**Background**

Cinemas put butter-flavoured oil on popcorn at the counter. Staff who ladle it serve uneven portions, spill oil and hold up the queue. We need a countertop bag-in-box butter topping dispenser that keeps one bag warm and lets customers serve themselves. We plan for 1,500 machines a year.

**Goals**

- Take one full 15.9 kg bag (17.3 L), whose nozzle fits the universal bag-in-box connector. Staff should not have to lift the bag more than 250 mm above the counter.
- Hold the topping at 50 to 60 °C, and pour 30 minutes after switching on in a 20 °C room.
- Serve a portion by itself when a tub is held under the outlet. Staff can adjust the portion.
- Also serve by hand for as long as a control is held. One such control must be within 100 mm of the counter, for seated customers.
- Let tubs up to 300 mm tall stand below the outlet.
- Leave no drips after a portion. Stray topping is caught in parts that lift out for washing without tools.
- Covers that staff remove for a bag change come off without tools, with less than 50 N.
- Let a technician replace the parts that move the topping without taking the cabinet apart.

**Constraints**

- At most 400 mm wide, 720 mm deep without the mains cord, and 850 mm high.
- At most 25 kg empty.
- 120 V, 60 Hz, from an earthed NEMA 5-15 outlet shared with other equipment: at most 400 W.
- It stands free on the counter. People lean on it: 150 N down on the serving head, or 100 N pushed back against it from the front, must neither bend it permanently nor tip it over.
- Everything that touches topping is food grade. The outside is wiped down daily with wet cloths.

The designer's answer:

**Where 16 kg of oil goes**

The bag decides the layout. With the bag above the outlet, gravity would do the pumping. But the outlet has to clear a 300 mm tub, so the bag would be lifted well over 300 mm, and the limit is 250. The bag therefore lies low and a pump lifts the topping. With the lid off, the bag passes over a pan rim 187 mm above the counter.

The pan has a 530 x 325 mm rim and is 138 mm deep. Its mouth of 295 x 500 mm, with walls sloped 3°, gives about 19 L for a 17.3 L bag. A 100 mm deep catalogue pan of this rim holds 14 L at most. A 150 mm one holds enough, but its rim stands 14 mm above the deck and cuts the 33 mm gap under the pump shelf, where the bag's rear end is pushed in, to 21 mm. I have the pan drawn in 0.91 mm 304: two draws with an anneal between, large corner radii, and no seams to hold old oil.

Crosswise, a 530 mm pan breaks the 400 mm width, so it lies lengthwise. The controls need a bay about 70 mm deep. Beside the pan it would make the cabinet some 426 mm wide, so it goes behind, with a bulkhead between it and the heat. The cabinet becomes 356 x 620 mm: 184 mm high in front, where the bag goes in, and 280 mm behind, where the pump sits above the pan.

**Keeping it warm**

A 300 W foil heater, 190 x 440 mm, sticks under the pan: 0.36 W/cm². It has a 55 °C thermostat and a thermal fuse. With 8 W of rope heater along the hose, 20 W of pump and 12 W of supply, the total is 340 W, or about 350 W with the supply's losses.

Two 12 mm felt mats lie below the heater. Four 26.2 mm spacers on studs welded to the pan carry the bag's 156 N to the bottom cover, so the mats aren't crushed. The spacers also set the pan's height, and silicone fills the 2.1 mm between rim and deck.

**From bag to tub**

The bag collapses as it empties, so it needs no vent. An oscillating solenoid pump with check valves, rated 2 bar, pushes topping up the tower. The climb from pump to arm is 455 mm, about 0.04 bar.

In the spout, a 6 mm ball sits on an O-ring under a light spring. The spring gives about 0.28 N/mm x 1.2 mm = 0.34 N on a 5.3 mm sealing circle, so the valve opens at 0.15 bar. The oil standing above the ball makes less than 0.01 bar. The jet hole is 2.4 mm.

The spout tip is 366 mm above the drip insert, and the head's top is at 769 mm. The tower is 50.8 x 38.1 mm rectangular 304 tube with one bend. A round tube would give lamp, sensor and spout no flat to sit on.

150 N on the head, 355 mm ahead of the post, is 53 Nm. The tube's section modulus is about 4,850 mm³, so it sees 11 MPa. The sheet below is the problem. If the tower stood on the 1.21 mm cap alone, half that moment spread over the cap's full 349 mm would still give about 310 MPa, beyond 304's yield of some 205. So a 2.66 mm hat-shaped bridge under the cap takes the four M6 screws down to a 1.9 mm shelf. Its four 4.8 mm rivets, in rows 80 mm apart, see about 330 N each.

**Getting in under an overhanging arm**

A hinged lid 410 mm long would meet the sensor under the arm at about 64° and fall shut again. Mine lifts off. It stands on the cabinet's side edges, four corner tabs locate it, and two 10 N magnetic catches hold its rear lip. It is 430 stainless, because 304 isn't magnetic. The drip pan hangs by its rim in the lid, with a perforated insert standing in it.

The pump hangs in grommets on two brackets, whose screws face a 280 x 71 mm hatch in the back panel. Pump and brackets come out together through it.

**Serving**

A photo-eye behind the spout sees a tub within 130 mm and the controller runs a timed portion. Trimmers for time and speed are reached through holes in the back panel. Two amber buttons, one on the head and one 56 mm above the counter, close the pump relay's control circuit themselves, so serving by hand doesn't depend on the controller's program.

The power rocker is off in the centre. One side gives heat and lights, the other adds the pump. Sockets for 12 V parts and for switches are of different series, so their plugs can't be exchanged. The cord's earth lead has a slack loop and pulls taut last.

**Making 1,500 a year**

The cabinet is laser-cut 304, folded on a press brake with inside radii equal to the sheet thickness, and riveted. Clinch nuts give threads where the sheet is too thin to tap. The tower is bent over a mandrel, milled from below, welded to its flange and polished. The spout is turned.

The head is three mouldings with 2.5 mm walls: body and back in black ABS, front cover in diffusing polycarbonate. Vacuum forming needs cheaper tools but can't make the screw bosses or the socket for the arm. Labels and felt are die-cut. Pump, heaters, connector, elbow, hoses, sensor, lamps, switches, supply, feet and fasteners are bought.

**Building it**

1. Press in the clinch nuts; weld studs to the pan and flange to the tower.
2. Rivet deck, bulkhead and front panel to the sides, then screw on the bottom cover with its feet.
3. Lower the pan with heater, spacers and mats, nut its studs from below and seal the rim.
4. Rivet in shelf and bridge, then the cap.
5. Make up elbow, tube, hose and rope heater on the bench and leak-test them. Feed them into the loose tower, add sensor, spout and head, and screw the tower down.
6. Fit the pump from the rear, then its clamps, then the bag connector.
7. Nut the earth leads to the bulkhead, connect the wired back panel and slide it up under the cap's lip.
8. Test earth, leaks and portion. Add rear cover, lid, drip pan and insert.

**Check against the brief**

- Bag and lift: met, 19 L and 187 mm.
- Holding 50 to 60 °C: to be tested. The thermostat senses the pan's underside, not the top of the bag.
- Pouring after 30 minutes: missed at 50 °C, flow from a full cold bag by then to be tested. 300 W for 1,800 s warms 15.9 kg of oil (2 kJ/kgK) by 17 K at best, to about 37 °C. A full cold bag needs more than an hour to reach 55 °C. 50 °C in time takes 530 W, over the 400 W limit: may staff switch on at least an hour earlier, the time to be tested?
- Automatic, adjustable portion: to be tested. A tub standing on the insert is seen only if it is at least 240 mm tall; shorter ones must be held up.
- Serving by hand, with a low control: met, 56 mm.
- 300 mm tubs: met, 366 mm.
- No drips: to be tested. About 0.35 mL stays below the ball, and only the small hole holds it back.
- Washing without tools: met for drip pan and insert. Missed for the holding pan, which catches leaks from tower and pump: it is fixed, has no drain and is wiped out in place. It needs a lift-out liner, or will wiping do for the buyer?
- Cover force: met, about 23 N of lid and 20 N of magnets, with the drip pan lifted out first.
- Pump replacement: met, through the hatch. Spout and valve unscrew from below. How the delivery hose, taped to its heater inside the tower, is changed isn't shown and must be worked out before release.
- Size: met, 360 x 640 x 769 mm over lid, button and fuse caps; the foot frame makes that about 394 x 711 mm, so close to the 400 x 720 mm allowed that it must be confirmed once the frame is drawn.
- Mass: to be weighed, with the foot frame. I estimate 21.5 kg without it, which leaves it 3.5 at most.
- Power: met, about 350 W.
- Bending: to be tested. I estimate up to 150 MPa in the tower flange. With a full bag and 150 N on the head, each front foot carries about 160 N and is rated for 137. The foot frame below makes that about 185 N with its own weight, so 25 kg feet are needed.
- Tipping: met for 150 N down, as the head's front lies 73 mm behind the cabinet's and the front feet's centres only 60 mm. Missed for the 100 N push once the bag is less than about 40% full. The empty machine's 211 N acts about 250 mm ahead of the rear feet, so it lifts at 75 N on the head. A full bag raises this to 140 N, and 100 N needs about 6 kg of topping. From the side, which the brief doesn't ask for, the empty machine tips at about 42 N. Feet flush with the cabinet's sides would raise that only to about 50 N. A foot frame must set the rear feet 100 mm further back: 211 N x 350 / 705 mm = 105 N, empty. That is only 5% over, on an estimated weight. Near the head's top, 760 mm up, all these pushes fall by 7%, this one to 97 N. So the frame must add enough weight, to be worked out within the 3.5 kg left, and the push must be tried with the frame on. Even with feet 370 mm apart, 55 N tips it sideways. Screws into the counter would prevent that, and should be offered to the buyer, but the brief has it stand free.
- Food contact: to be confirmed. The pans, insert, tube, elbow, spout and valve are 304 and 316 stainless, and hose, pump and sealant are food grade. Certificates for the connector and the O-ring are still to be collected.
- Wet wiping: to be tested. The rockers and the trimmer holes in the back panel aren't sealed. With mains behind them, they need boots and plugs.

**A tall head on short feet**

The model that follows still lacks the foot frame, 25 kg feet, boots and plugs, and isn't released without them. Nor is it released before the change of the delivery hose is worked out and the buyer has answered the questions on warming and on the holding pan.

design.py (build123d, millimetres) builds the pieces and their assembly, and ends with product, the parts list, where each made piece names the folder of its shop programs. Its other words: bodies: what moves as one, the first standing still; joins: how the copies of a body hold; joints: a tree, each at 0 in the pose drawn; holds_by: the pair that keeps a setting, or hand, or load; loose: taken away before the rest moves; stops: copies that meet at the end of a range; springs: their two ends; cables: drawn only; order: each copy with the way it comes from, and how far; show: about six seconds of the product at work; comes_out: pulls right out; in_place: wound, tied or threaded where it sits; carries: the load of its use; yearly: how many are made in a year; spec: the ratings, loads, sizes and flows of such a product. Part 1 of 2:

FILE: design.py
"""Countertop bag-in-box butter topping dispenser: heated pan, solenoid pump, tower with a lit head."""
import math

from build123d import *


X, Y, Z = Vector(1, 0, 0), Vector(0, 1, 0), Vector(0, 0, 1)
BOTH = (-1, 1)
UP, DOWN = (Align.CENTER, Align.CENTER, Align.MIN), (Align.CENTER, Align.CENTER, Align.MAX)

# Stock
T, T_PAN, T_STOUT, T_SUPPORT, T_FLANGE = 1.21, 0.91, 1.9, 2.66, 3.42  # stainless sheet of 18, 20, 14, 12 and 10 gauge
FILM = 0.4  # adhesive label film

RIVET_HOLE, BRIDGE_RIVET_HOLE = 4.1, 4.9
CLEAR = {3: 3.4, 4: 4.5, 6: 6.6}  # clearance holes
LOOSE = {4: 5.3, 6: 8}  # clearance holes where bends or welds lie between the holes of a pattern
PAN_HEAD = {3: (5.6, 2.4), 4: (8, 3.1), 4.2: (8, 3.5), 6: (12, 4.6)}  # diameter, height
CLINCH = {4: (5.4, 7.9, 2), 6: (8.7, 11, 4)}  # shank, body, height
WASHER_T, NUT_H, STUD_L, FOOT_SEAT, RING_L, RING_T, PLUG_L = 1.6, 4.6, 35, 6, 18, 0.8, 46
BUSH_SMALL, BUSH_LARGE = 22.2, 28.6  # holes for snap bushings

# Cabinet
W, D, H = 356, 620, 280
INNER = W / 2 - T  # inner face of the sides
FOOT_H = 19
BASE = FOOT_H + T_STOUT  # top of the bottom cover
DECK = 184  # top of the low front part
STEP = 410  # where the raised rear begins
LAP = 22  # flanges
CAP_LIP = 9  # the cap's rear edge laps over back panel and rear cover
BACK = D - T  # inner face of the back panel
FEET = [(s * 141, y) for s in BOTH for y in (60, D - 30)]
FRONT_RIVETS = [(13, z) for z in (32, 149)]
DECK_RIVETS = [(36 + 258 * k, DECK - 12) for k in range(3)]
CAP_RIVETS = [(y, H - 12) for y in (STEP + 27, D - 27)]
SHELF_RIVET = (423, 243)
BULKHEAD_RIVETS = [(555, z) for z in (54, 128)]
SIDE_RIVETS = [*FRONT_RIVETS, *DECK_RIVETS, *CAP_RIVETS, *BULKHEAD_RIVETS]
FLANGE_X = W / 2 - 12  # middle of the sides' flanges
BACK_SCREWS = [(s * FLANGE_X, z) for s in BOTH for z in (45, 145, 245)]
BOTTOM_SCREWS = [(s * FLANGE_X, y) for s in BOTH for y in (35, D / 2, D - 35)]
LABEL_W, LABEL_H, LABEL_X = 95, 38, -114
FRONT_BUTTON = (-144, 56)

# Lid
LID_PLAY = 0.6
LID_W, LID_FRONT, LID_REAR = W + 2 * (LID_PLAY + T), -LID_PLAY - T, STEP - 1
SKIRT, SLIT = H - DECK, 72  # depth of the skirts, and of the open part of their corners
TAB_W, TAB_H = 24, 12
RETURN = 12  # ledges on which the lid stands

# Pans: rim, mouth, its corner radius, depth, edge radius, wall slope
PAN_Y, DRIP_Y = 293, 184
SPACER_L, SPACER_D, SPACER_WALL, STUD_FLANGE = 26.2, 7.938, 1.7, 1
PAN_FLOOR = BASE + SPACER_L + STUD_FLANGE
HOLDING = dict(rim=(325, 530), rim_r=20, mouth=(295, 500), corner=45, depth=138, edge=(4, 16), slope=3)
RIM = PAN_FLOOR + HOLDING["depth"]  # the spacers alone set the pan's height; sealant fills the gap between rim and deck
PAN_CUT = (*(side + 9 for side in HOLDING["mouth"]), HOLDING["corner"] + 4.5)  # in the deck
DRIP = dict(rim=(143, 276), rim_r=8, mouth=(103, 220), corner=14, depth=28, edge=(2, 4), slope=3)
STUDS = [(s * 110, PAN_Y + k * 165) for s in BOTH for k in BOTH]
INSERT_W, INSERT_L, INSERT_R, INSERT_H, INSERT_LEG = 101, 208, 10, 25, 70
FIELD_W, FIELD_L, FIELD_R, FIELD_H = 58, 124, 2, 2  # sunken, perforated field
PERF_D, PERF_PITCH, PERF_COUNT = 2.4, 5, (11, 24)  # size and pitch of the holes
HEATER_W, HEATER_L, HEATER_T = 190, 440, 3.2
THERMOSTAT_D, THERMOSTAT_Y = 20, -60  # under the bag's outlet end, where the last topping lies
MAT_W, MAT_L, MAT_T = 260, 390, 12

# Inside the cabinet
BULKHEAD_Y, BULKHEAD_TOP, BULKHEAD_BUSHES = 545, 160, [(s * 150, 45) for s in BOTH]
PARTITION_Y, SHELF, SHELF_END = STEP + 1.5, 222, 564
FOOT_RIVETS = [(s * 162, SHELF_END + 11) for s in BOTH]  # the shelf's foot on the deck
SILL_Y, SILL_H = SHELF_END + LAP, 14  # the deck steps up over the controls; spills run off sideways in front of the step
DECK_BUSHES = [(s * 135, SILL_Y + 16.5) for s in BOTH]
CHASSIS_EARTHS = [(80, 50), (30, 50)]  # on the bulkhead: one stud for the cord's earth alone, one for the bonding leads
CATCHES, CATCH_HOLE = [(s * 145, H - 13) for s in BOTH], 12.7
BRIDGE_W, BRIDGE_L, BRIDGE_H = 110, 100, H - T - SHELF
BRIDGE_RIVETS = [(s * (BRIDGE_W / 2 + 12), k * 40) for s in BOTH for k in BOTH]
PUMP_Y, PUMP_Z, PUMP_L, PUMP_NECK, PUMP_TIP = 546, 250, 40, 12.5, 52
PUMP_BRACKET_X, PUMP_BRACKET_W, PUMP_SCREW, GROMMET_HOLE, GROMMET_BORE = PUMP_L / 2 + 2, 26, 14, 16, 12
PUMP_BRACKETS, PUMP_SCREW_DROP = (-PUMP_BRACKET_X - T_STOUT, PUMP_BRACKET_X), 12
PUMP_SCREWS = [(x + PUMP_SCREW, SHELF - PUMP_SCREW_DROP) for x in PUMP_BRACKETS]  # in the shelf's rear wall, facing the hatch
HOSE_D, BORE, HOSE_LAP, HOSE_R = 12.7, 7.94, 18, 36  # 5/16 x 1/2 inch hose
NIPPLE_D, BARB_D, BARB_L, CLAMPED_D = 8.2, 9.525, 4, 12.1  # behind each barb a clamp squeezes the hose's wall by a fifth
SUCTION_X, CONNECTOR_Y, CONNECTOR_D, CONNECTOR_BARB, PLUNGER_TRAVEL = 92, 200, 40, 42, 12
CONNECTOR_Z = PAN_FLOOR + T_PAN + CONNECTOR_D / 2

# Back panel, as (x, z)
HATCH_W, HATCH_LOW = 280, 200  # open up to the cap: the pump comes out through it on its brackets
HATCH_Z, REAR_COVER_H = 234, 86
HATCH_SCREWS = [(s * (HATCH_W / 2 + 9), HATCH_Z + k * 22) for s in BOTH for k in BOTH]
CORD, CORD_D, CORD_HOLE, CORD_FLATS = (125, 50), 9.2, 15.9, 14.3  # strain relief 6P3-4
CORD_R, CORD_RUN = 80, 120  # the cord's bend on the counter, and the run in which it sinks to it
EARTH = (85, 45)
EARTH_LOOP = [(120, 582), (50, 582), (50, 556), (122, 556)]  # as (x, y): slack that lets the panel be laid down, and makes the cord's earth the last lead to pull taut
POWER, POWER_CUT = (115, 135), (22.2, 30.2)
MODE, MODE_CUT = (-130, 135), (13, 19.2)
FUSES, FUSE_D, FUSE_FLATS = [(55, 135), (82, 135)], 12, 11  # pump, mains
SUPPLY, SUPPLY_PITCH, SUPPLY_W, SUPPLY_H = (-40, 50), 89, 32, 22
LIVE, NEUTRAL, LEVER_PITCH, LEVER_W, LEVER_H = (50, 90), (115, 90), 42, 20, 12
SMALL_SCREWS = [(x + s * pitch / 2, z) for (x, z), pitch in ((SUPPLY, SUPPLY_PITCH), (LIVE, LEVER_PITCH), (NEUTRAL, LEVER_PITCH)) for s in BOTH]
EAR_T = 3  # lugs of the supply and of the wire connectors
BOARD, BOARD_W, BOARD_H, BOARD_T = (-40, 130), 100, 60, 1.6
STANDOFF_D, STANDOFF_L = 4.2, 20
BOARD_HOLES = [(s * (BOARD_W / 2 - 5), k * (BOARD_H / 2 - 5)) for s in BOTH for k in BOTH]
TRIMMERS = [(40, k * 8) for k in BOTH]  # speed and time
SERIES = {"XH": (2.5, 9), "PH": (2, 6)}  # JST sockets: pitch, and pins to mouth; XH for all that carries 12 V, PH for the switches, so neither's plugs fit the other
SOCKETS = {"sensor": ("XH", -9, 1), "head button": ("PH", 4, 1), "sign": ("XH", 16, 1), "spotlight": ("XH", 28, 1),
           "supply": ("XH", -9, -1), "front button": ("PH", 16, -1), "mode": ("PH", 28, -1)}  # series, x, upper or lower edge
SOCKET_MOUTH, PUMP_PINS = BOARD_H / 2 - 1, [(-41, k * 3.75) for k in BOTH]

# Tower
TOWER_Y, ARM, TOWER_END = 470, 705, 115  # axis of the post, axis of the arm, end of the arm
TUBE_W, TUBE_H, TUBE_WALL, TUBE_R, BEND_R = 38.1, 50.8, 2.1, 4.2, 177.8
TOWER_FOOT = H + T_FLANGE
UNDER = ARM - TUBE_H / 2  # underside of the arm
FLANGE_W = 95
TOWER_SCREWS = [(s * 38, k * 38) for s in BOTH for k in BOTH]
DRAIN_D, DRAINS = 10, [(0, TOWER_Y), *[(s * PUMP_TIP, PUMP_Y - 15) for s in BOTH]]  # leaks at tower and pump fall through the shelf into the holding pan
LAMP_Y, SPOUT_Y, SENSOR_Y = 158, DRIP_Y, 226
LAMP_D, LAMP_HOLE, LAMP_TAIL, SENSOR_D, SENSOR_TAIL, ARM_SLOT = 10, 17, 16, 18, 30, 14
PLATE_W, PLATE_FRONT, PLATE_WELL, PLATE_DROP = 32, 137, 36, 20  # sensor plate
PLATE_SCREWS = [(s * 7.5, SENSOR_Y + k * 27.5) for s in BOTH for k in BOTH]
PLATE_END = SENSOR_Y + 35
MOUNT_W, MOUNT_H, MOUNT_Z = 29, 42, UNDER + TUBE_WALL  # mounting bracket
HEAD_SCREWS, WIRE_HOLE, WIRE_DROP = [(s * 7.5, 9) for s in BOTH], 12, 6

# Spout and its valve
THREAD, PITCH, TAP_DRILL = 13.157, 1.337, 11.8  # G1/4
ELBOW_SHANK, ELBOW_BORE, ELBOW_STOP, ELBOW_REACH, ELBOW_BODY = 21, 6, 12, 28, 14
ELBOW_FLATS, ELBOW_NUT_H = 17, 4  # the hexagon is keyed in the mounting bracket; its own nut clamps the elbow to the arm's wall
ELBOW_END, PLATE_UNDER = MOUNT_Z - ELBOW_SHANK, UNDER - T
RIGID_D, RIGID_L, RIGID_WALL, BARB_LAND = 9.525, 127, 1.6, 0.5
RIGID_END = SPOUT_Y + ELBOW_STOP + RIGID_L
HOSE_BEND, ROPE_D, ROPE_START = 145, 4, H - 12
ROPE_X = (HOSE_D + ROPE_D) / 2
SPOUT_D, SPOUT_L, SPOUT_THREAD, SPOUT_BORE_L, SPOUT_TIP_D, SPOUT_TIP_L = 18.5, 29, 8, 12.5, 14, 3
SPOUT_TOP = ELBOW_END + SPOUT_BORE_L  # the spout's shoulder seats on the elbow's end
SPOUT_FLATS, SPOUT_FLATS_L, RELIEF_D = 16, 9, 13.6
CHAMBER_D, CHAMBER_L, JET = 7, 26, 2.4
SEAT_BORE, SEAT_CORD = 5, 2.5  # this O-ring seals the thread and is the ball's seat
GLAND_D, GLAND_L = 9.9, 2  # it is squeezed by a fifth, and sticks in its gland, keeping ball and spring in the loose spout
SEAT_Z = ELBOW_END - GLAND_L / 2
BALL_D, BALL_LIFT = 6, 1.5
BALL_Z = SEAT_Z - math.sqrt((BALL_D + SEAT_CORD)**2 - (SEAT_BORE + SEAT_CORD)**2) / 2
SPRING_D, SPRING_WIRE, SPRING_COILS, SPRING_PRELOAD = 5.5, 0.4, 6, 1.2
SPRING_L = BALL_Z - math.sqrt(BALL_D**2 - (SPRING_D - 2 * SPRING_WIRE)**2) / 2 - (SPOUT_TOP - CHAMBER_L)

# Head, about the arm's axis; its z points to the front from the seam between body and cover
HEAD_Y = 85
HEAD_TOP, HEAD_LOW, HEAD_ARCH, HEAD_FOOT, HEAD_LEAN, HEAD_CORNER = 58, 58, 98, 45.5, 10, 14
BODY_TOP, BODY_LOW = 70, 44  # depth of the body at its top and bottom
WALL, ROOT_R, DRAFT, FLARE = 2.5, 0.8, math.tan(math.radians(1)), math.tan(math.radians(3.5))
HEAD_BACK = Plane((0, HEAD_TOP, -BODY_TOP), X, (0, BODY_TOP - BODY_LOW, HEAD_TOP + HEAD_LOW))  # the body's slanted rim
COVER_H, COVER_SKIRT, BEVEL = 12, 3, 7
DECAL_INSET, DECAL_DROP, BUTTON_DROP = 9.5, 1.5, 2
SOCKET, SLEEVE, SOCKET_PLAY = TOWER_END - HEAD_Y, 14, 0.3  # floor and length of the socket for the arm
STRIP_RING, STRIP_W, STRIP_T = (52, 76), 5, 3
BACK_PLAY, PILLAR_D, PILLAR_WALL = 0.2, 12.4, 1.8  # the head's back
GATE_FLAT = 0.6  # the back's lower edge is set in, so that the gate's vestige stays clear of the body
COVER_SCREWS, WELL_D, BOSS_D, BOSS_L, PILOT = [(s * 43, 14) for s in BOTH], 8.8, 8.4, 4, 3.6

# Push buttons
BUTTON_D, BEZEL_D, BEZEL_H, CAP_D, BUTTON_TRAVEL, BUTTON_DEPTH = 19, 26, 6, 15, 2, 27
ROCKER_TILT, ROCKER_DEPTH, FUSE_DEPTH, TAB_PITCH = 8, 26, 35, 7
POWER_TABS, MODE_TABS = [(x, s * 5.5) for s in BOTH for x in (-10, 0, 10)] + [(5, 0)], [(0, 0), (7, 0), (-7, 0)]  # two changeover poles and the lamp; one pole


def flange(corner, sheet, way, width, reach, t=T):
    """A square bend of inside radius t with its leg. From the middle of the outside corner, the sheet runs along sheet and the leg along way."""
    with BuildPart() as bend:
        with BuildSketch(Plane(corner, sheet, sheet.cross(way))):
            with Locations((2 * t, 2 * t)):
                Circle(2 * t)
                Circle(t, mode=Mode.SUBTRACT)
            Rectangle(2 * t, 2 * t, align=Align.MIN, mode=Mode.INTERSECT)
            with Locations((0, 2 * t)):
                Rectangle(t, reach - 2 * t, align=Align.MIN)
        extrude(amount=width / 2, both=True)
    return bend.part


def span(x0, x1, y0, y1, mode=Mode.ADD):
    """A rectangle between its edges, in the open sketch."""
    with Locations(((x0 + x1) / 2, (y0 + y1) / 2)):
        Rectangle(abs(x1 - x0), abs(y1 - y0), mode=mode)


def pierce(plane, d, points, depth=10):
    """Round holes through the open part, about a plane."""
    with Locations(plane), Locations(*points):
        Cylinder(d / 2, depth, mode=Mode.SUBTRACT)


def turned(*profile):
    """A solid of revolution about z, from (diameter, z) corners."""
    with BuildPart() as body:
        with BuildSketch(Plane.XZ):
            Polygon(*[(d / 2, z) for d, z in profile], align=None)
        revolve(axis=Axis.Z)
    return body.part


# ---- Cabinet

def make_left_side():
    rear = BACK - 2 * T
    with BuildPart() as side:
        with BuildSketch(Plane.YZ):
            span(0, rear, BASE + 2 * T, DECK)
            span(STEP, rear, DECK, H)
        extrude(amount=T)
        add(flange((0, D / 2, BASE), Z, X, D - 2 * LAP - 2, LAP))  # takes the bottom cover
        add(flange((0, BACK, (BASE + H - LAP) / 2), -Y, X, H - LAP - BASE - 8, LAP))  # takes the back panel
        pierce(Plane.YZ, RIVET_HOLE, [*SIDE_RIVETS, SHELF_RIVET])
        pierce(Plane.XZ.offset(-BACK), CLINCH[4][0], [(x + W / 2, z) for x, z in BACK_SCREWS if x < 0])
        pierce(Plane.XY.offset(BASE), CLINCH[4][0], [(x + W / 2, y) for x, y in BOTTOM_SCREWS if x < 0])
    return side.part


def make_right_side():
    with BuildPart() as side:
        add(make_left_side().mirror(Plane.YZ))
    return side.part


def make_front_panel():
    half, low = INNER - 2 * T, BASE + 2 * T
    with BuildPart() as panel:
        with BuildSketch(Plane.XZ):
            span(-half, half, low, DECK)
        extrude(amount=-T)
        for s in BOTH:
            add(flange((s * INNER, 0, (low + DECK) / 2), -s * X, Y, DECK - low, LAP))
        add(flange((0, 0, BASE), Z, Y, 2 * half - 4, LAP - 2))
        pierce(Plane.YZ, RIVET_HOLE, FRONT_RIVETS, W)
        pierce(Plane.XZ, BUTTON_D + 0.2, [FRONT_BUTTON])
    return panel.part


def make_back_panel():
    with BuildPart() as panel:
        with BuildSketch(Plane.XZ):
            span(-W / 2, W / 2, BASE, H - T - 0.3)
            with Locations((0, H)):
                RectangleRounded(HATCH_W, 2 * (H - HATCH_LOW), 6, mode=Mode.SUBTRACT)
            for at, cut in ((POWER, POWER_CUT), (MODE, MODE_CUT)):
                with Locations(at):
                    Rectangle(*cut, mode=Mode.SUBTRACT)
        extrude(amount=T)
        for at, d, flats in [(CORD, CORD_HOLE, CORD_FLATS), *[(at, FUSE_D + 0.2, FUSE_FLATS + 0.2) for at in FUSES]]:  # flats against turning
            with BuildSketch(Plane.XZ), Locations(at):
                Circle(d / 2)
                Rectangle(d + 1, flats, mode=Mode.INTERSECT)
            extrude(amount=T, mode=Mode.SUBTRACT)
        pierce(Plane.XZ, LOOSE[4], BACK_SCREWS)
        pierce(Plane.XZ, CLINCH[4][0], HATCH_SCREWS)
        pierce(Plane.XZ, CLEAR[4], [EARTH])
        pierce(Plane.XZ, CLEAR[3], SMALL_SCREWS)
        pierce(Plane.XZ, STANDOFF_D, [(BOARD[0] - x, BOARD[1] + y) for x, y in BOARD_HOLES])
        pierce(Plane.XZ, 5, [(BOARD[0] - x, BOARD[1] + y) for x, y in TRIMMERS])  # for a small screwdriver
    return panel.part


def make_rear_cover():
    with BuildPart() as cover:
        with BuildSketch():
            RectangleRounded(HATCH_W + 36, REAR_COVER_H, 6)
        extrude(amount=T)
        pierce(Plane.XY, CLEAR[4], [(x, z - HATCH_Z) for x, z in HATCH_SCREWS])
    return cover.part


def make_bottom_cover():
    with BuildPart() as cover:
        with BuildSketch():
            with Locations((0, D / 2)):
                RectangleRounded(W - 2 * T, D - 2 * T, 4)
        extrude(amount=T_STOUT)
        pierce(Plane.XY, CLEAR[4], FEET)
        pierce(Plane.XY, LOOSE[4], STUDS + BOTTOM_SCREWS)
    return cover.part


def make_deck():
    half, front, rear = INNER - 2 * T, LAP + 3, SILL_Y - T - 2
    with BuildPart() as deck:
        with BuildSketch():
            span(-half, half, 3 * T + 0.3, SILL_Y - T)
            with Locations((0, PAN_Y)):
                RectangleRounded(*PAN_CUT, mode=Mode.SUBTRACT)
        extrude(amount=-T)
        for s in BOTH:
            add(flange((s * INNER, (front + rear) / 2, 0), -s * X, -Z, rear - front, LAP))
        add(flange((0, T + 0.3, 0), Y, -Z, 2 * half - 14, LAP))
        add(flange((0, SILL_Y + T, -T), -Y, Z, 2 * half, SILL_H - T))
        add(flange((0, SILL_Y, SILL_H), -Z, Y, 2 * half, BACK - T - 0.5 - SILL_Y))
        pierce(Plane.YZ, RIVET_HOLE, [(y, z - DECK) for y, z in DECK_RIVETS], W)
        pierce(Plane.XY, RIVET_HOLE, FOOT_RIVETS)
        pierce(Plane.XY.offset(SILL_H), BUSH_SMALL, DECK_BUSHES)
    return deck.part


def make_bulkhead():  # keeps the pan's heat from the controls
    half, low = INNER - 2 * T, BASE + 2 * T + 1
    with BuildPart() as wall:
        with BuildSketch(Plane.XZ):
            span(-half, half, low, BULKHEAD_TOP)
        extrude(amount=-T)
        for s in BOTH:
            add(flange((s * INNER, 0, (low + BULKHEAD_TOP) / 2), -s * X, Y, BULKHEAD_TOP - low, LAP))
        pierce(Plane.YZ, RIVET_HOLE, [(y - BULKHEAD_Y, z) for y, z in BULKHEAD_RIVETS], W)
        pierce(Plane.XZ, BUSH_SMALL, BULKHEAD_BUSHES)
        pierce(Plane.XZ, CLEAR[4], CHASSIS_EARTHS)
    return wall.part


def make_shelf():
    """The shelf, its front turned up as the partition, its sides turned up for the rivets, its rear turned down to stand on the deck."""
    t, (rivet_y, rivet_z) = T_STOUT, SHELF_RIVET
    half, front, rear = INNER - 2 * t, PARTITION_Y + 2 * t, SHELF_END - 2 * t
    with BuildPart() as shelf:
        with BuildSketch():
            span(-half, half, front, rear)
        extrude(amount=-t)
        add(flange((0, PARTITION_Y, -t), Y, Z, 2 * half - 2, BRIDGE_H + t - 0.5, t))
        add(flange((0, SHELF_END, 0), -Y, -Z, 2 * half - 2, SHELF - DECK - 2 * t, t))
        add(flange((0, SHELF_END - t, DECK - SHELF), Z, Y, 2 * half - 2, LAP, t))
        for s in BOTH:
            add(flange((s * INNER, (front + rear) / 2, -t), -s * X, Z, rear - front, rivet_z - SHELF + 12, t))
        pierce(Plane.YZ, RIVET_HOLE, [(rivet_y, rivet_z - SHELF)], W)
        pierce(Plane.XY.offset(DECK - SHELF), RIVET_HOLE, FOOT_RIVETS)
        pierce(Plane.XY, BRIDGE_RIVET_HOLE, [(x, TOWER_Y + y) for x, y in BRIDGE_RIVETS])
        pierce(Plane.XY, DRAIN_D, DRAINS)
        pierce(Plane.XZ.offset(-SHELF_END), CLINCH[4][0], [(x, z - SHELF) for x, z in PUMP_SCREWS])
        pierce(Plane.XZ.offset(-PARTITION_Y), BUSH_SMALL, [(SUCTION_X, PUMP_Z - SHELF)])
        pierce(Plane.XZ.offset(-PARTITION_Y), CATCH_HOLE, [(x, z - SHELF) for x, z in CATCHES])
    return shelf.part

def make_bridge():  # carries the tower
    t = T_SUPPORT
    with BuildPart() as bridge:
        Box(BRIDGE_W - 4 * t, BRIDGE_L, t, align=DOWN)
        for s in BOTH:
            add(flange((s * BRIDGE_W / 2, 0, 0), -s * X, -Z, BRIDGE_L, BRIDGE_H - 2 * t, t))
            add(flange((s * (BRIDGE_W / 2 - t), 0, -BRIDGE_H), Z, s * X, BRIDGE_L, LAP + t, t))
        pierce(Plane.XY, CLINCH[6][0], TOWER_SCREWS)
        pierce(Plane.XY, TUBE_W, [(0, 0)])
        with BuildSketch(Plane.XY.offset(-BRIDGE_H)), Locations(*BRIDGE_RIVETS):
            SlotOverall(BRIDGE_RIVET_HOLE + 1, BRIDGE_RIVET_HOLE)  # takes up the scatter of the four bends
        extrude(amount=t, mode=Mode.SUBTRACT)
        pierce(Plane.YZ, BUSH_LARGE, [(0, PUMP_Z - SHELF - BRIDGE_H)], W)
    return bridge.part


def make_pump_bracket():
    """An eye for the grommet, a foot that stands on the shelf, and a tab that hangs over the shelf's rear edge."""
    t, axis, half, edge = T_STOUT, PUMP_Z - SHELF, PUMP_BRACKET_W / 2, SHELF_END - PUMP_Y
    with BuildPart() as bracket:
        with BuildSketch(Plane.YZ):
            span(-half, half, 2 * t, axis)
            with Locations((0, axis)):
                Circle(half)
                Circle(GROMMET_HOLE / 2, mode=Mode.SUBTRACT)
        extrude(amount=t)
        add(flange((0, 0, 0), Z, X, PUMP_BRACKET_W, PUMP_SCREW + 8, t))
        with BuildSketch():
            span(PUMP_SCREW - 8, PUMP_SCREW + 8, half, edge - t)
        extrude(amount=t)
        add(flange((PUMP_SCREW, edge + t, t), -Y, -Z, 16, t + PUMP_SCREW_DROP + 7, t))
        pierce(Plane.XZ.offset(-edge), LOOSE[4], [(PUMP_SCREW, -PUMP_SCREW_DROP)])
    return bracket.part


def make_cap():
    half, rear, lip = INNER - 2 * T, BACK - 2 * T, D + 2 * T + 0.3
    with BuildPart() as cap:
        with BuildSketch():
            span(-half, half, LID_REAR, lip - 2 * T)  # its front edge is flush with the catches, so the lid slides down past them
        extrude(amount=-T)
        for s in BOTH:
            add(flange((s * INNER, (PARTITION_Y + 3 + rear) / 2, 0), -s * X, -Z, rear - PARTITION_Y - 3, LAP))
        add(flange((0, lip, 0), -Y, -Z, 2 * half, CAP_LIP))
        pierce(Plane.YZ, RIVET_HOLE, [(y, z - H) for y, z in CAP_RIVETS], W)
        pierce(Plane.XY, LOOSE[6], [(x, TOWER_Y + y) for x, y in TOWER_SCREWS])
        pierce(Plane.XY, TUBE_W, [(0, TOWER_Y)])
    return cap.part


def make_lid():
    half, front, rear, low = LID_W / 2 - 2 * T, LID_FRONT + 2 * T, LID_REAR - 2 * T, -SKIRT - TAB_H
    wide, long = DRIP["mouth"]
    with BuildPart() as side:
        add(flange((LID_W / 2, (front + rear) / 2, 0), -X, -Z, rear - front, 4 * T))
        with BuildSketch(Plane.YZ.offset(LID_W / 2)) as skirt:
            span(LID_FRONT + T + 0.2, LID_REAR, -2 * T, low)
            span(TAB_W, LID_REAR - TAB_W, 2 * T - SKIRT, low, Mode.SUBTRACT)
            fillet(skirt.vertices().group_by(Axis.Y)[0].sort_by(Axis.X)[1:], 3)
        extrude(amount=-T)
        add(flange((LID_W / 2, LID_REAR / 2, -SKIRT), Z, -X, LID_REAR - 2 * TAB_W - 4, RETURN))
    with BuildPart() as lid:
        with BuildSketch():
            span(-half, half, front, rear)
            with Locations((0, DRIP_Y)):
                RectangleRounded(wide + 6, long + 6, DRIP["corner"] + 3, mode=Mode.SUBTRACT)
        extrude(amount=-T)
        add([side.part, side.part.mirror(Plane.YZ)])
        add(flange((0, LID_REAR, 0), -Y, -Z, 2 * half - 4, LAP))  # the magnets hold this lip
        add(flange((0, LID_FRONT, 0), Y, -Z, 2 * half, SLIT))
        with BuildSketch(Plane.XZ.offset(-LID_FRONT)) as skirt:
            span(-LID_W / 2, LID_W / 2, -SLIT, low)
            span(TAB_W - LID_W / 2, LID_W / 2 - TAB_W, -SKIRT, low, Mode.SUBTRACT)
            fillet(skirt.vertices().group_by(Axis.Y)[0].sort_by(Axis.X)[1:3], 3)
        extrude(amount=-T)
        pierce(Plane.XZ.offset(-LID_FRONT), 3, [(s * (LID_W / 2 - TAB_W - 1), 0.5 - SKIRT) for s in BOTH])  # reliefs at the tabs
    return lid.part


def make_dispense_label():
    with BuildPart() as label:
        with BuildSketch():
            with Locations((LABEL_X - FRONT_BUTTON[0], 0)):
                RectangleRounded(LABEL_W, LABEL_H, 3)
            Circle(BUTTON_D / 2 + 0.1, mode=Mode.SUBTRACT)
        extrude(amount=FILM)
    return label.part


# ---- Pans

def pan_form(t, mouth, corner, depth, edge, slope, **rim):
    """A block that lies on the inside (t = 0) or fills the outside (t = T_PAN) of a drawn pan. The rim's underside is z = 0."""
    top = T_PAN - t
    with BuildPart() as form:
        with BuildSketch(Plane.XY.offset(top)):
            RectangleRounded(mouth[0] + 2 * t, mouth[1] + 2 * t, corner + t)
        extrude(amount=depth, dir=-Z, taper=slope)
        fillet(form.edges().group_by(Axis.Z)[0], edge[1] + t)
        with Locations((0, 0, top)):
            Box(mouth[0] + 160, mouth[1] + 160, 30, align=UP)
        fillet(form.faces().filter_by(Plane.XY).sort_by(Axis.Z)[1].inner_wires()[0].edges(), edge[0] + T_PAN - t)
    return form.part


def drawn_pan(size):
    with BuildPart() as pan:
        with BuildSketch(Plane.XY.offset(T_PAN + 1)):
            RectangleRounded(*size["rim"], size["rim_r"])
        extrude(amount=-size["depth"] - 5)
        add(pan_form(T_PAN, **size), mode=Mode.INTERSECT)
        add(pan_form(0, **size), mode=Mode.SUBTRACT)
    return pan.part


def make_holding_pan():
    return drawn_pan(HOLDING)


def make_drip_pan():
    return drawn_pan(DRIP)


def make_drip_insert():
    t = T_PAN
    with BuildPart() as insert:
        with BuildSketch():
            RectangleRounded(INSERT_W, INSERT_L - 4 * t, INSERT_R)
        extrude(amount=-t)
        for z, mode in ((-t, Mode.ADD), (0, Mode.SUBTRACT)):
            with BuildSketch(Plane.XY.offset(z)):
                RectangleRounded(FIELD_W + 2 * FIELD_H, FIELD_L + 2 * FIELD_H, FIELD_R + FIELD_H)
            extrude(amount=FIELD_H, dir=-Z, taper=45, mode=mode)
        for s in BOTH:
            add(flange((0, s * INSERT_L / 2, 0), -s * Y, -Z, INSERT_LEG, INSERT_H, t))
        with GridLocations(PERF_PITCH, PERF_PITCH, *PERF_COUNT):
            Cylinder(PERF_D / 2, 10, mode=Mode.SUBTRACT)
    return insert.part


def make_insulation():  # glass-fibre needle felt
    with BuildPart() as mat:
        with BuildSketch():
            RectangleRounded(MAT_W, MAT_L, 10)
        extrude(amount=MAT_T)
        spacers = [Vector(x, y - PAN_Y) for x, y in STUDS]
        pierce(Plane.XY, MAT_T, [p - p.normalized() * (MAT_T - SPACER_D) / 2 for p in spacers], 3 * MAT_T)  # held taut between the spacers
        pierce(Plane.XY, THERMOSTAT_D + 4, [(0, THERMOSTAT_Y)], 3 * MAT_T)  # the lower mat is turned round, and closes this pocket
    return mat.part


def tube(d, wall, length):
    with BuildPart() as piece:
        with BuildSketch():
            Circle(d / 2)
            Circle(d / 2 - wall, mode=Mode.SUBTRACT)
        extrude(amount=length)
    return piece.part


def make_spacer():
    return tube(SPACER_D, SPACER_WALL, SPACER_L)


# ---- Tower

def make_tower():
    rise = ARM - TOWER_FOOT
    with BuildPart() as tower:
        with BuildLine() as path:
            FilletPolyline((0, 0, 0), (0, 0, rise), (0, TOWER_END - TOWER_Y, rise), radius=BEND_R)
        with BuildSketch():
            RectangleRounded(TUBE_W, TUBE_H, TUBE_R)
            RectangleRounded(TUBE_W - 2 * TUBE_WALL, TUBE_H - 2 * TUBE_WALL, TUBE_R - TUBE_WALL, mode=Mode.SUBTRACT)
        sweep(path=path.wire())
        underside = Plane((0, -TOWER_Y, UNDER - TOWER_FOOT))
        with BuildSketch(underside):  # the elbow slides in along this slot
            SlotCenterPoint((0, TOWER_END), (0, SPOUT_Y), ARM_SLOT)
        extrude(amount=5, mode=Mode.SUBTRACT)
        pierce(underside, LAMP_HOLE, [(0, LAMP_Y)])
        pierce(underside, SENSOR_D + 1, [(0, SENSOR_Y)])
        pierce(underside, CLEAR[4], PLATE_SCREWS)
    return tower.part


def make_tower_flange():
    with BuildPart() as plate:
        with BuildSketch():
            RectangleRounded(FLANGE_W, FLANGE_W, 6)
        extrude(amount=T_FLANGE)
        pierce(Plane.XY, CLEAR[6] + 0.4, TOWER_SCREWS)
        pierce(Plane.XY, BUSH_LARGE, [(0, 0)])
    return plate.part


def make_mounting_bracket():  # carries elbow and head
    t = T_SUPPORT
    with BuildPart() as bracket:
        with BuildSketch():
            span(-MOUNT_W / 2, MOUNT_W / 2, TOWER_END + 2 * t, PLATE_END)
            with Locations((0, SPOUT_Y)):
                RegularPolygon(ELBOW_FLATS / 2 + 0.1, 6, major_radius=False, rotation=30, mode=Mode.SUBTRACT)
        extrude(amount=t)
        add(flange((0, TOWER_END, 0), Y, Z, MOUNT_W, MOUNT_H, t))
        for d, y in ((LAMP_HOLE, LAMP_Y), (SENSOR_D + 1, SENSOR_Y)):
            pierce(Plane.XY, d, [(0, y)])
        pierce(Plane.XY, CLINCH[4][0], PLATE_SCREWS)
        upright = Plane((0, TOWER_END, ARM - MOUNT_Z), X, -Y)
        pierce(upright, CLINCH[4][0], HEAD_SCREWS)
        pierce(upright, WIRE_HOLE, [(0, -WIRE_DROP)])
    return bracket.part


def make_sensor_plate():
    with BuildPart() as plate:
        with Locations((0, SENSOR_Y, -PLATE_DROP - T)):
            Box(PLATE_W, PLATE_WELL - 4 * T, T, align=UP)
        for s, end in zip(BOTH, (PLATE_FRONT, PLATE_END)):
            wall = SENSOR_Y + s * PLATE_WELL / 2
            add(flange((0, wall, -PLATE_DROP - T), -s * Y, Z, PLATE_W, PLATE_DROP - T))
            add(flange((0, wall - s * T, 0), -Z, s * Y, PLATE_W, abs(end - wall) + T))
        for d, y in ((LAMP_D + 0.2, LAMP_Y), (THREAD + 0.3, SPOUT_Y), (SENSOR_D + 0.3, SENSOR_Y)):
            pierce(Plane.XY, d, [(0, y)], 3 * PLATE_DROP)
        pierce(Plane.XY, CLEAR[4], PLATE_SCREWS)
    return plate.part


def make_rigid_tube():
    """Plain at the elbow's end; a barb and a neck for hose and clamp are turned into the other."""
    bore, crest, neck = RIGID_D - 2 * RIGID_WALL, RIGID_L - BARB_L, RIGID_L - HOSE_LAP
    return turned((bore, 0), (RIGID_D, 0), (RIGID_D, neck), (NIPPLE_D, neck), (NIPPLE_D, crest), (RIGID_D, crest), (RIGID_D, crest + BARB_LAND), (NIPPLE_D, RIGID_L), (bore, RIGID_L))


def make_spout():
    """Screws on the elbow's G1/4 thread up to its shoulder, and houses the seat, ball and spring that stop drips."""
    shoulder = SPOUT_TIP_L - SPOUT_L
    with BuildPart() as spout:
        add(turned((0, 0), (SPOUT_D - 1, 0), (SPOUT_D, -0.5), (SPOUT_D, shoulder + 0.5), (SPOUT_D - 1, shoulder), (SPOUT_TIP_D, shoulder),
                   (SPOUT_TIP_D, 0.5 - SPOUT_L), (SPOUT_TIP_D - 1, -SPOUT_L), (0, -SPOUT_L)))
        for d, depth in ((THREAD, SPOUT_THREAD), (GLAND_D, SPOUT_BORE_L + GLAND_L), (CHAMBER_D, CHAMBER_L), (JET, SPOUT_L)):
            Cylinder(d / 2, depth, align=DOWN, mode=Mode.SUBTRACT)
        with Locations((0, 0, -SPOUT_THREAD)):
            Cylinder(RELIEF_D / 2, SPOUT_BORE_L - SPOUT_THREAD, align=DOWN, mode=Mode.SUBTRACT)
        with Locations(*[(0, s * SPOUT_FLATS, -SPOUT_L) for s in BOTH]):
            Box(SPOUT_D, SPOUT_FLATS, SPOUT_FLATS_L, align=UP, mode=Mode.SUBTRACT)
    return spout.part


def make_valve_spring():
    return tube(SPRING_D, SPRING_WIRE, SPRING_L)


# ---- Head

def keystone(inset, rise=0, corner=None):
    """The head's outline, an arch over two leaning sides, set in by inset and with the arch raised by rise."""
    lean, low, high = math.radians(HEAD_LEAN), inset - HEAD_LOW, 3 * HEAD_TOP
    foot = HEAD_FOOT - inset / math.cos(lean) + inset * math.tan(lean)
    top = foot + high * math.tan(lean)
    with BuildSketch() as outline:
        Polygon((-foot, low), (foot, low), (top, low + high), (-top, low + high), align=None)
        with Locations((0, HEAD_TOP + rise - HEAD_ARCH)):
            Circle(HEAD_ARCH - inset, mode=Mode.INTERSECT)
        fillet(outline.vertices(), corner or HEAD_CORNER - inset)
    return outline.sketch


def keystone_loft(*levels):
    """A solid through outlines given as (z, inset) or (z, inset, rise)."""
    with BuildPart() as body:
        for z, *outline in levels:
            with BuildSketch(Plane.XY.offset(z)):
                add(keystone(*outline))
        loft(ruled=True)
    return body.part


def head_form(wall=0):
    """The body as a solid, with the button's pocket and the bosses' wells sunk into its front; with a wall, the room that is open to the back."""
    deep = BODY_TOP + 5
    with BuildPart() as form:
        add(keystone_loft(*[(-z, wall - z * DRAFT, z * FLARE) for z in (wall, deep)]))
        split(bisect_by=HEAD_BACK)
        with BuildSketch(Plane.XY.offset(WALL - SOCKET - wall)):
            RectangleRounded(*(size + 2 * (SOCKET_PLAY + wall) for size in (TUBE_W, TUBE_H)), TUBE_R + wall)
        extrude(amount=SOCKET, taper=-1, mode=Mode.SUBTRACT)
        with Locations(*[(x, y, -BOSS_L - wall) for x, y in COVER_SCREWS]):
            Cone(WELL_D / 2 + wall, WELL_D / 2 + wall + SOCKET * DRAFT, SOCKET, align=UP, mode=Mode.SUBTRACT)
        fillet(form.faces().filter_by(Plane.XY).sort_by(Axis.Z)[-1 if wall else 0].edges(), ROOT_R)  # inside corners: behind the front, or round the pocket's floor
    return form.part


def make_head_body():
    with BuildPart() as body:
        add(head_form())
        add(head_form(WALL), mode=Mode.SUBTRACT)
        for wall, taper, mode in ((WALL, 1, Mode.ADD), (0, -1, Mode.SUBTRACT)):  # the socket for the arm
            with BuildSketch(Plane.XY.offset(-SOCKET)):
                RectangleRounded(*(size + 2 * (SOCKET_PLAY + wall) for size in (TUBE_W, TUBE_H)), TUBE_R + wall)
            extrude(amount=SLEEVE, dir=-Z, taper=taper, mode=mode)
        pierce(Plane.XY.offset(-SOCKET), CLEAR[4], HEAD_SCREWS)
        with Locations((0, -WIRE_DROP, -SOCKET)):  # a collar guards the wires from the bracket's edge
            Cylinder(WIRE_HOLE / 2 - 0.4, 3, align=DOWN)
            Cylinder(WIRE_HOLE / 2 - 1.9, 6, mode=Mode.SUBTRACT)
        pierce(Plane.XY.offset(-BOSS_L), CLEAR[4], COVER_SCREWS)
    return body.part


def back_form():
    """The head's back as a solid: a plate that closes the body's rim round the arm, on two pillars."""
    with BuildPart() as form:
        add(keystone_loft(*[(-z, WALL + BACK_PLAY - z * DRAFT, z * FLARE) for z in (WALL, BODY_TOP + 5)]))
        split(bisect_by=HEAD_BACK.offset(WALL), keep=Keep.BOTTOM)
        with Locations(*[(x, y, -BOSS_L - WALL) for x, y in COVER_SCREWS]):
            Cone(PILLAR_D / 2 + BODY_TOP * DRAFT, PILLAR_D / 2, BODY_TOP, align=DOWN)
        split(bisect_by=HEAD_BACK)
        fillet([edge for wire in form.faces().filter_by(HEAD_BACK).sort_by(Axis.Z)[-1].inner_wires() for edge in wire.edges()], ROOT_R)
        with BuildSketch(Plane.XY.offset(-BODY_TOP)):
            RectangleRounded(TUBE_W + 2 * BACK_PLAY, TUBE_H + 2 * BACK_PLAY, TUBE_R)
        extrude(amount=BODY_TOP, taper=-1, mode=Mode.SUBTRACT)
        split(bisect_by=Plane(form.edges().sort_by(Axis.Y)[0].center() + Y * GATE_FLAT, X, Y - Z * DRAFT))
    return form.part


def make_head_back():
    """The cover's two screws sit in the pillars, and clamp back, body and cover together."""
    well = PILLAR_D / 2 - PILLAR_WALL
    with BuildPart() as back:
        add(back_form())
        with Locations(*[(x, y, -BOSS_L - 2 * WALL) for x, y in COVER_SCREWS]):
            Cone(well + BODY_TOP * DRAFT, well, BODY_TOP, align=DOWN, mode=Mode.SUBTRACT)
        pierce(Plane.XY.offset(-BOSS_L - WALL), CLEAR[4], COVER_SCREWS)
    return back.part


def cover_form(wall=0):
    """The cover as a solid: a short skirt, a bevel and the flat face; with a wall, the room inside it."""
    skirt = COVER_SKIRT - wall / 3
    with BuildPart() as form:
        add(keystone_loft((0, wall), (skirt, wall + 2 * skirt * DRAFT), (COVER_H - wall, BEVEL + wall / 2)))
        fillet(form.faces().sort_by(Axis.Z)[-1].edges(), 3.5 - wall)
    return form.part


def make_head_cover():
    with BuildPart() as cover:
        add(cover_form())
        add(cover_form(WALL), mode=Mode.SUBTRACT)
        length = BOSS_L + COVER_H - WALL
        with Locations(*[(x, y, -BOSS_L) for x, y in COVER_SCREWS]):  # bosses for tapping screws
            Cone(BOSS_D / 2, BOSS_D / 2 + length * DRAFT, length, align=UP)
            Cone(PILOT / 2 + 0.05, PILOT / 2 - 0.08, length, align=UP, mode=Mode.SUBTRACT)
        fillet([edge for wire in cover.faces().filter_by(Plane.XY).group_by(Axis.Z)[-2].sort_by(SortBy.AREA)[-1].inner_wires() for edge in wire.edges()], ROOT_R)
        pierce(Plane.XY.offset(COVER_H), BUTTON_D + 0.2, [(0, -BUTTON_DROP)])
    return cover.part


def make_sign_decal():
    with BuildPart() as decal:
        with BuildSketch():
            with Locations((0, -DECAL_DROP)):
                add(keystone(DECAL_INSET, corner=3))
            with Locations((0, -BUTTON_DROP)):
                Circle(BUTTON_D / 2 + 0.1, mode=Mode.SUBTRACT)
        extrude(amount=FILM)
    return decal.part


def make_control_board():
    with BuildPart() as board:
        with BuildSketch():
            Rectangle(BOARD_W, BOARD_H)
        extrude(amount=BOARD_T)
        pierce(Plane.XY, 3.2, BOARD_HOLES)
    return board.part


# ---- Bought parts, drawn by their outsides

def make_screw(d, length):
    head, high = PAN_HEAD[d]
    with BuildPart() as screw:
        add(turned((0, -length), (0.78 * d, -length), (d, 0.12 * d - length), (d, 0), (head, 0), (head, high), (0, high)))
        fillet(screw.edges().group_by(Axis.Z)[-1].filter_by(GeomType.CIRCLE), 0.6 * high)
        with Locations((0, 0, high)), PolarLocations(0, 2, angular_range=180):
            Box(0.55 * head, 0.2 * d, high, mode=Mode.SUBTRACT)  # cross recess
    return screw.part


def make_rivet(grip, d=4, head=8.4):
    return turned((0, 0.8), (0.6 * d, 0.8), (0.6 * d, 1.6), (1.4 * d, 1.3), (head, 0.5), (head, 0), (d, 0), (d, -grip), (1.45 * d, -grip), (1.45 * d, -grip - 1.6), (d + 0.3, -grip - 4), (0, -grip - 4))


def make_clinch_nut(d):
    shank, body, high = CLINCH[d]
    return turned((d, -0.9), (shank, -0.9), (shank, 0), (body, 0), (body, high), (d, high))


def make_nut(d, flats, high, flange_d=0):
    with BuildPart() as nut:
        with BuildSketch():
            RegularPolygon(flats / 2, 6, major_radius=False)
        extrude(amount=high)
        if flange_d:
            Cylinder(flange_d / 2, 0.8, align=UP)
        Cylinder(d / 2, high, align=UP, mode=Mode.SUBTRACT)
    return nut.part


def make_lock_nut():  # M3, with a nylon ring
    with BuildPart() as nut:
        add([make_nut(3, 5.5, 2.4), turned((3, 2.4), (5.2, 2.4), (4.4, 4), (3, 4))])
    return nut.part


def make_pump_screw():
    with BuildPart() as screw:
        add([make_nut(4, 7, NUT_H, 10), turned((0, NUT_H), (4, NUT_H), (4, -8), (0, -8))])
    return screw.part


def make_stud():
    return turned((0, 0), (12, 0), (12, STUD_FLANGE), (4, STUD_FLANGE), (4, STUD_L), (0, STUD_L))


def make_foot():
    with BuildPart() as foot:
        add(turned((4.3, 0), (24, 0), (20, -FOOT_H), (9.5, -FOOT_H), (9.5, -FOOT_SEAT), (4.3, -FOOT_SEAT)))
        fillet(foot.faces().sort_by(Axis.Z)[0].outer_wire().edges(), 2)
    return foot.part

def make_bushing(hole, panel):
    return turned((hole - 3, 1.5), (hole + 3, 1.5), (hole + 3, 0), (hole - 0.1, 0), (hole - 0.1, -panel), (hole + 0.8, -panel), (hole - 1, -panel - 6), (hole - 3, -panel - 6))


def make_grommet():
    t, rim = T_STOUT, GROMMET_HOLE + 5
    return turned((GROMMET_BORE, -2), (rim, -2), (rim, 0), (GROMMET_HOLE, 0), (GROMMET_HOLE, t), (rim, t), (rim, t + 2), (GROMMET_BORE, t + 2))


def make_catch():
    gap, hole = PARTITION_Y - LID_REAR, CATCH_HOLE
    return turned((0, gap), (hole, gap), (hole + 3, gap - 1.5), (hole + 3, 0), (hole - 0.1, 0), (hole - 0.1, -T_STOUT), (hole + 0.8, -T_STOUT), (hole - 1, -12), (hole - 3, -12), (hole - 3, -1), (0, -1))


def make_button_body():
    well = BEZEL_H - 3 - BUTTON_TRAVEL
    with BuildPart() as body:
        add(turned((0, well), (CAP_D + 0.2, well), (CAP_D + 0.2, BEZEL_H), (BEZEL_D - 6, BEZEL_H), (BEZEL_D - 2, BEZEL_H - 1), (BEZEL_D - 2, 4), (BEZEL_D - 4, 3.5), (BEZEL_D - 4, 3),
                   (BEZEL_D, 2), (BEZEL_D, 0), (BUTTON_D, 0), (BUTTON_D, -12), (16, -12), (16, 7 - BUTTON_DEPTH), (0, 7 - BUTTON_DEPTH)))
        with Locations(*[(s * TAB_PITCH / 2, 0, -BUTTON_DEPTH) for s in BOTH]):
            Box(0.5, 2.8, 7, align=UP)
    return body.part


def make_button_cap():
    with BuildPart() as cap:
        with Locations((0, 0, BEZEL_H - 3)):
            Cylinder(CAP_D / 2, 5.5, align=UP)
        fillet(cap.edges().sort_by(Axis.Z)[-1], 2)
    return cap.part


def make_rocker_housing(cut, rim, tabs, tab_w):
    wide, long = cut
    with BuildPart() as housing:
        Box(*rim, 2, align=UP)
        Box(long - 0.2, wide - 0.2, ROCKER_DEPTH - 9, align=DOWN)
        with BuildSketch(Plane.XZ):  # snap wedges
            Polygon((long / 2 + 0.5, -T), (-long / 2 - 0.5, -T), (0.1 - long / 2, -10), (long / 2 - 0.1, -10), align=None)
        extrude(amount=wide / 4, both=True)
        Box(long - 2.4, wide - 2, 12, mode=Mode.SUBTRACT)
        Cylinder(0.65, wide - 0.8, rotation=(90, 0, 0), mode=Mode.SUBTRACT)
        with Locations(*[(x, y, -ROCKER_DEPTH) for x, y in tabs]):
            Box(0.8, tab_w, 9, align=UP)
    return housing.part


def make_rocker(cut):
    wide, r = cut[0], cut[1] / 2 - 1.5
    with BuildPart() as rocker:
        with BuildSketch(Plane.XZ):
            Circle(r)
            Polygon((0, 3.5), (-r, 5.5), (-r, -2), (r, -2), (r, 5.5), align=None, mode=Mode.INTERSECT)
        extrude(amount=wide / 2 - 1.2, both=True)
        Cylinder(0.6, wide - 0.9, rotation=(90, 0, 0))
    return rocker.part


def make_fuse_holder():
    with BuildPart() as holder:
        add(turned((0, 11), (12, 11), (13, 3), (16, 3), (16, 0), (FUSE_D, 0), (FUSE_D, -10), (10, -10), (10, 7 - FUSE_DEPTH), (0, 7 - FUSE_DEPTH)))
        with Locations(*[(0, s * FUSE_FLATS, 0) for s in BOTH]):
            Box(FUSE_D, FUSE_FLATS, 10, align=DOWN, mode=Mode.SUBTRACT)
        with Locations(*[(s * TAB_PITCH / 2, 0, -FUSE_DEPTH) for s in BOTH]):
            Box(0.5, 4.8, 7, align=UP)
    return holder.part


def make_lugged_case(pitch, wide, high):
    """A closed case with a screw lug at each end: the power supply, a wire connector in its carrier."""
    with BuildPart() as case:
        Box(pitch - 9, wide, high, align=UP)
        fillet(case.edges().filter_by(Axis.Z), 2)
        with BuildSketch():
            RectangleRounded(pitch + 9, 12, 3)
        extrude(amount=EAR_T)
        pierce(Plane.XY, 4, [(s * pitch / 2, 0) for s in BOTH])
    return case.part


def make_strain_relief():
    with BuildPart() as bush:
        add(turned((CORD_D, 0), (CORD_HOLE - 0.2, 0), (CORD_HOLE - 0.2, -T), (CORD_HOLE + 1, -T), (CORD_HOLE - 2, -12), (CORD_D, -12)))
        Box(2 * CORD_HOLE, CORD_FLATS - 0.2, 30, mode=Mode.INTERSECT)
        add(tube(CORD_HOLE + 3, (CORD_HOLE + 3 - CORD_D) / 2, 8))
    return bush.part


def make_plug():  # NEMA 5-15P
    with BuildPart() as plug:
        with BuildSketch():
            RectangleRounded(26, 27, 8)
        extrude(amount=22)
        with Locations((0, 0, 22)):
            Cone(10, 6, PLUG_L - 22, align=UP)
        with Locations(*[(s * 6.35, 5.2) for s in BOTH]):
            Box(1.5, 6.35, 17.5, align=DOWN)
        with Locations((0, -6.7)):
            Cylinder(2.38, 20.6, align=DOWN)
    return plug.part


def make_ring_terminal():
    with BuildPart() as ring:
        with BuildSketch():
            Circle(4.25)
            span(0, RING_L, -1.7, 1.7)
            Circle(2.15, mode=Mode.SUBTRACT)
        extrude(amount=0.8)
        with Locations((RING_L, 0, 2)):
            Cylinder(2.4, 10, rotation=(0, 90, 0), align=DOWN)
    return ring.part


def make_foil_heater():
    with BuildPart() as heater:
        Box(HEATER_W, HEATER_L, HEATER_T, align=DOWN)
        with Locations((0, HEATER_L / 2 - 10)):
            Box(50, 20, 10, align=DOWN)  # thermal fuse and leads
        with Locations((0, THERMOSTAT_Y)):
            Cylinder(THERMOSTAT_D / 2, 12, align=DOWN)
    return heater.part


def make_rim_sealant():
    with BuildPart() as bead:
        with BuildSketch():
            RectangleRounded(*HOLDING["rim"], HOLDING["rim_r"])
            RectangleRounded(*(side - 14 for side in HOLDING["rim"]), HOLDING["rim_r"] - 7, mode=Mode.SUBTRACT)
        extrude(amount=RIM - DECK)
    return bead.part


def barb():
    """The ridge at a hose nipple's tip, which is at z = 0."""
    return turned((0, 0), (NIPPLE_D, 0), (BARB_D, -BARB_L), (0, -BARB_L))


def make_pump():
    """An oscillating solenoid pump along z, with a hose barb at each end."""
    with BuildPart() as pump:
        Box(32, 30, PUMP_L)
        fillet(pump.edges().filter_by(Axis.Z), 6)
        Cylinder(PUMP_NECK / 2, PUMP_L + 18)
        Cylinder(NIPPLE_D / 2, 2 * PUMP_TIP)
        add([facing(s * Z, 0, 0, s * PUMP_TIP) * barb() for s in BOTH])
        Cylinder(2.5, 2 * PUMP_TIP, mode=Mode.SUBTRACT)
        with Locations(*[(0, 15, s * TAB_PITCH) for s in BOTH]):
            Box(6.3, 16, 0.8)  # blade terminals
    return pump.part


def make_hose_clamp():
    with BuildPart() as clamp:
        add(Pos(Z=-4.5) * tube(CLAMPED_D + 1.6, 0.8, 9))
        with Locations((0, CLAMPED_D / 2 + 0.4, 0)):
            Box(7, 7, 9, align=(Align.CENTER, Align.MIN, Align.CENTER))
        with Locations((0, CLAMPED_D / 2 + 4.4, 0)):
            Cylinder(2.6, 14, rotation=(0, 90, 0))  # its screw
    return clamp.part


def swept(d, bore, radii, *points):
    """A hose or rope along rounded corners."""
    with BuildPart() as run:
        with BuildLine() as path:
            FilletPolyline(*points, radius=radii)
        with BuildSketch(Plane(points[0], z_dir=Vector(points[1]) - Vector(points[0]))):
            Circle(d / 2)
            if bore:
                Circle(bore / 2, mode=Mode.SUBTRACT)
        sweep(path=path.wire())
    return run.part


def make_suction_hose():
    drop = CONNECTOR_Y + 150
    return swept(HOSE_D, BORE, HOSE_R, (PUMP_TIP - HOSE_LAP, PUMP_Y, PUMP_Z), (SUCTION_X, PUMP_Y, PUMP_Z), (SUCTION_X, drop, PUMP_Z),
                 (SUCTION_X, drop, CONNECTOR_Z), (SUCTION_X, CONNECTOR_Y + CONNECTOR_BARB - HOSE_LAP, CONNECTOR_Z))


def make_delivery_hose():
    loop = -BRIDGE_W / 2 - HOSE_R - 15
    return swept(HOSE_D, BORE, [HOSE_R] * 3 + [HOSE_BEND], (HOSE_LAP - PUMP_TIP, PUMP_Y, PUMP_Z), (loop, PUMP_Y, PUMP_Z), (loop, TOWER_Y, PUMP_Z),
                 (0, TOWER_Y, PUMP_Z), (0, TOWER_Y, ARM), (0, RIGID_END - HOSE_LAP, ARM))


def make_rope_heater():
    """Up the hose, past its clamp and along the rigid tube to the elbow's body."""
    tube_x, nut_x, body_x = ((d + ROPE_D) / 2 for d in (RIGID_D, ELBOW_FLATS, ELBOW_BODY))
    arm = [(ROPE_X, RIGID_END - HOSE_LAP - 2), (tube_x, RIGID_END - HOSE_LAP - 14), (tube_x, SPOUT_Y + ELBOW_REACH + 16), (nut_x, SPOUT_Y + ELBOW_REACH + 2),
           (nut_x, SPOUT_Y + ELBOW_STOP - 1), (body_x, SPOUT_Y + 4), (body_x, SPOUT_Y - ELBOW_BODY / 2)]
    with BuildPart() as rope:
        add(swept(ROPE_D, 0, [HOSE_BEND] + [12] * 6, (ROPE_X, TOWER_Y, ROPE_START), (ROPE_X, TOWER_Y, ARM), *[(x, y, ARM) for x, y in arm]))
        with Locations((ROPE_X + 0.5, TOWER_Y, TOWER_FOOT + 60)):
            Box(ROPE_D + 2, 8, 30)  # thermostat and thermal fuse, lying on the hose
    return rope.part


def make_connector_body():
    """Along z: the cradle that takes the bag's nozzle below, the plunger's bore above, a hose barb toward y."""
    with BuildPart() as body:
        add(turned((30, -26), (CONNECTOR_D, -26), (CONNECTOR_D, -14), (26, -14), (26, 34), (14.2, 34), (14.2, 8), (0, 8), (0, 6), (8, 6), (8, -18), (34, -18), (34, -23), (30, -23)))
        with Locations((0, -CONNECTOR_D / 2, -26)):
            Box(30, CONNECTOR_D, 8, align=UP, mode=Mode.SUBTRACT)  # the nozzle's flange slides in here
        with Locations(Plane((0, 5, 0), z_dir=Y)):
            Cylinder(NIPPLE_D / 2, CONNECTOR_BARB - 5, align=UP)
        add(facing(Y, 0, CONNECTOR_BARB, 0) * barb())
        pierce(Plane((0, CONNECTOR_BARB / 2, 0), z_dir=Y), 6.5, [(0, 0)], CONNECTOR_BARB)
    return body.part


def make_connector_plunger():
    return turned((0, 8), (14, 8), (14, 36), (28, 36), (28, 41), (0, 41))
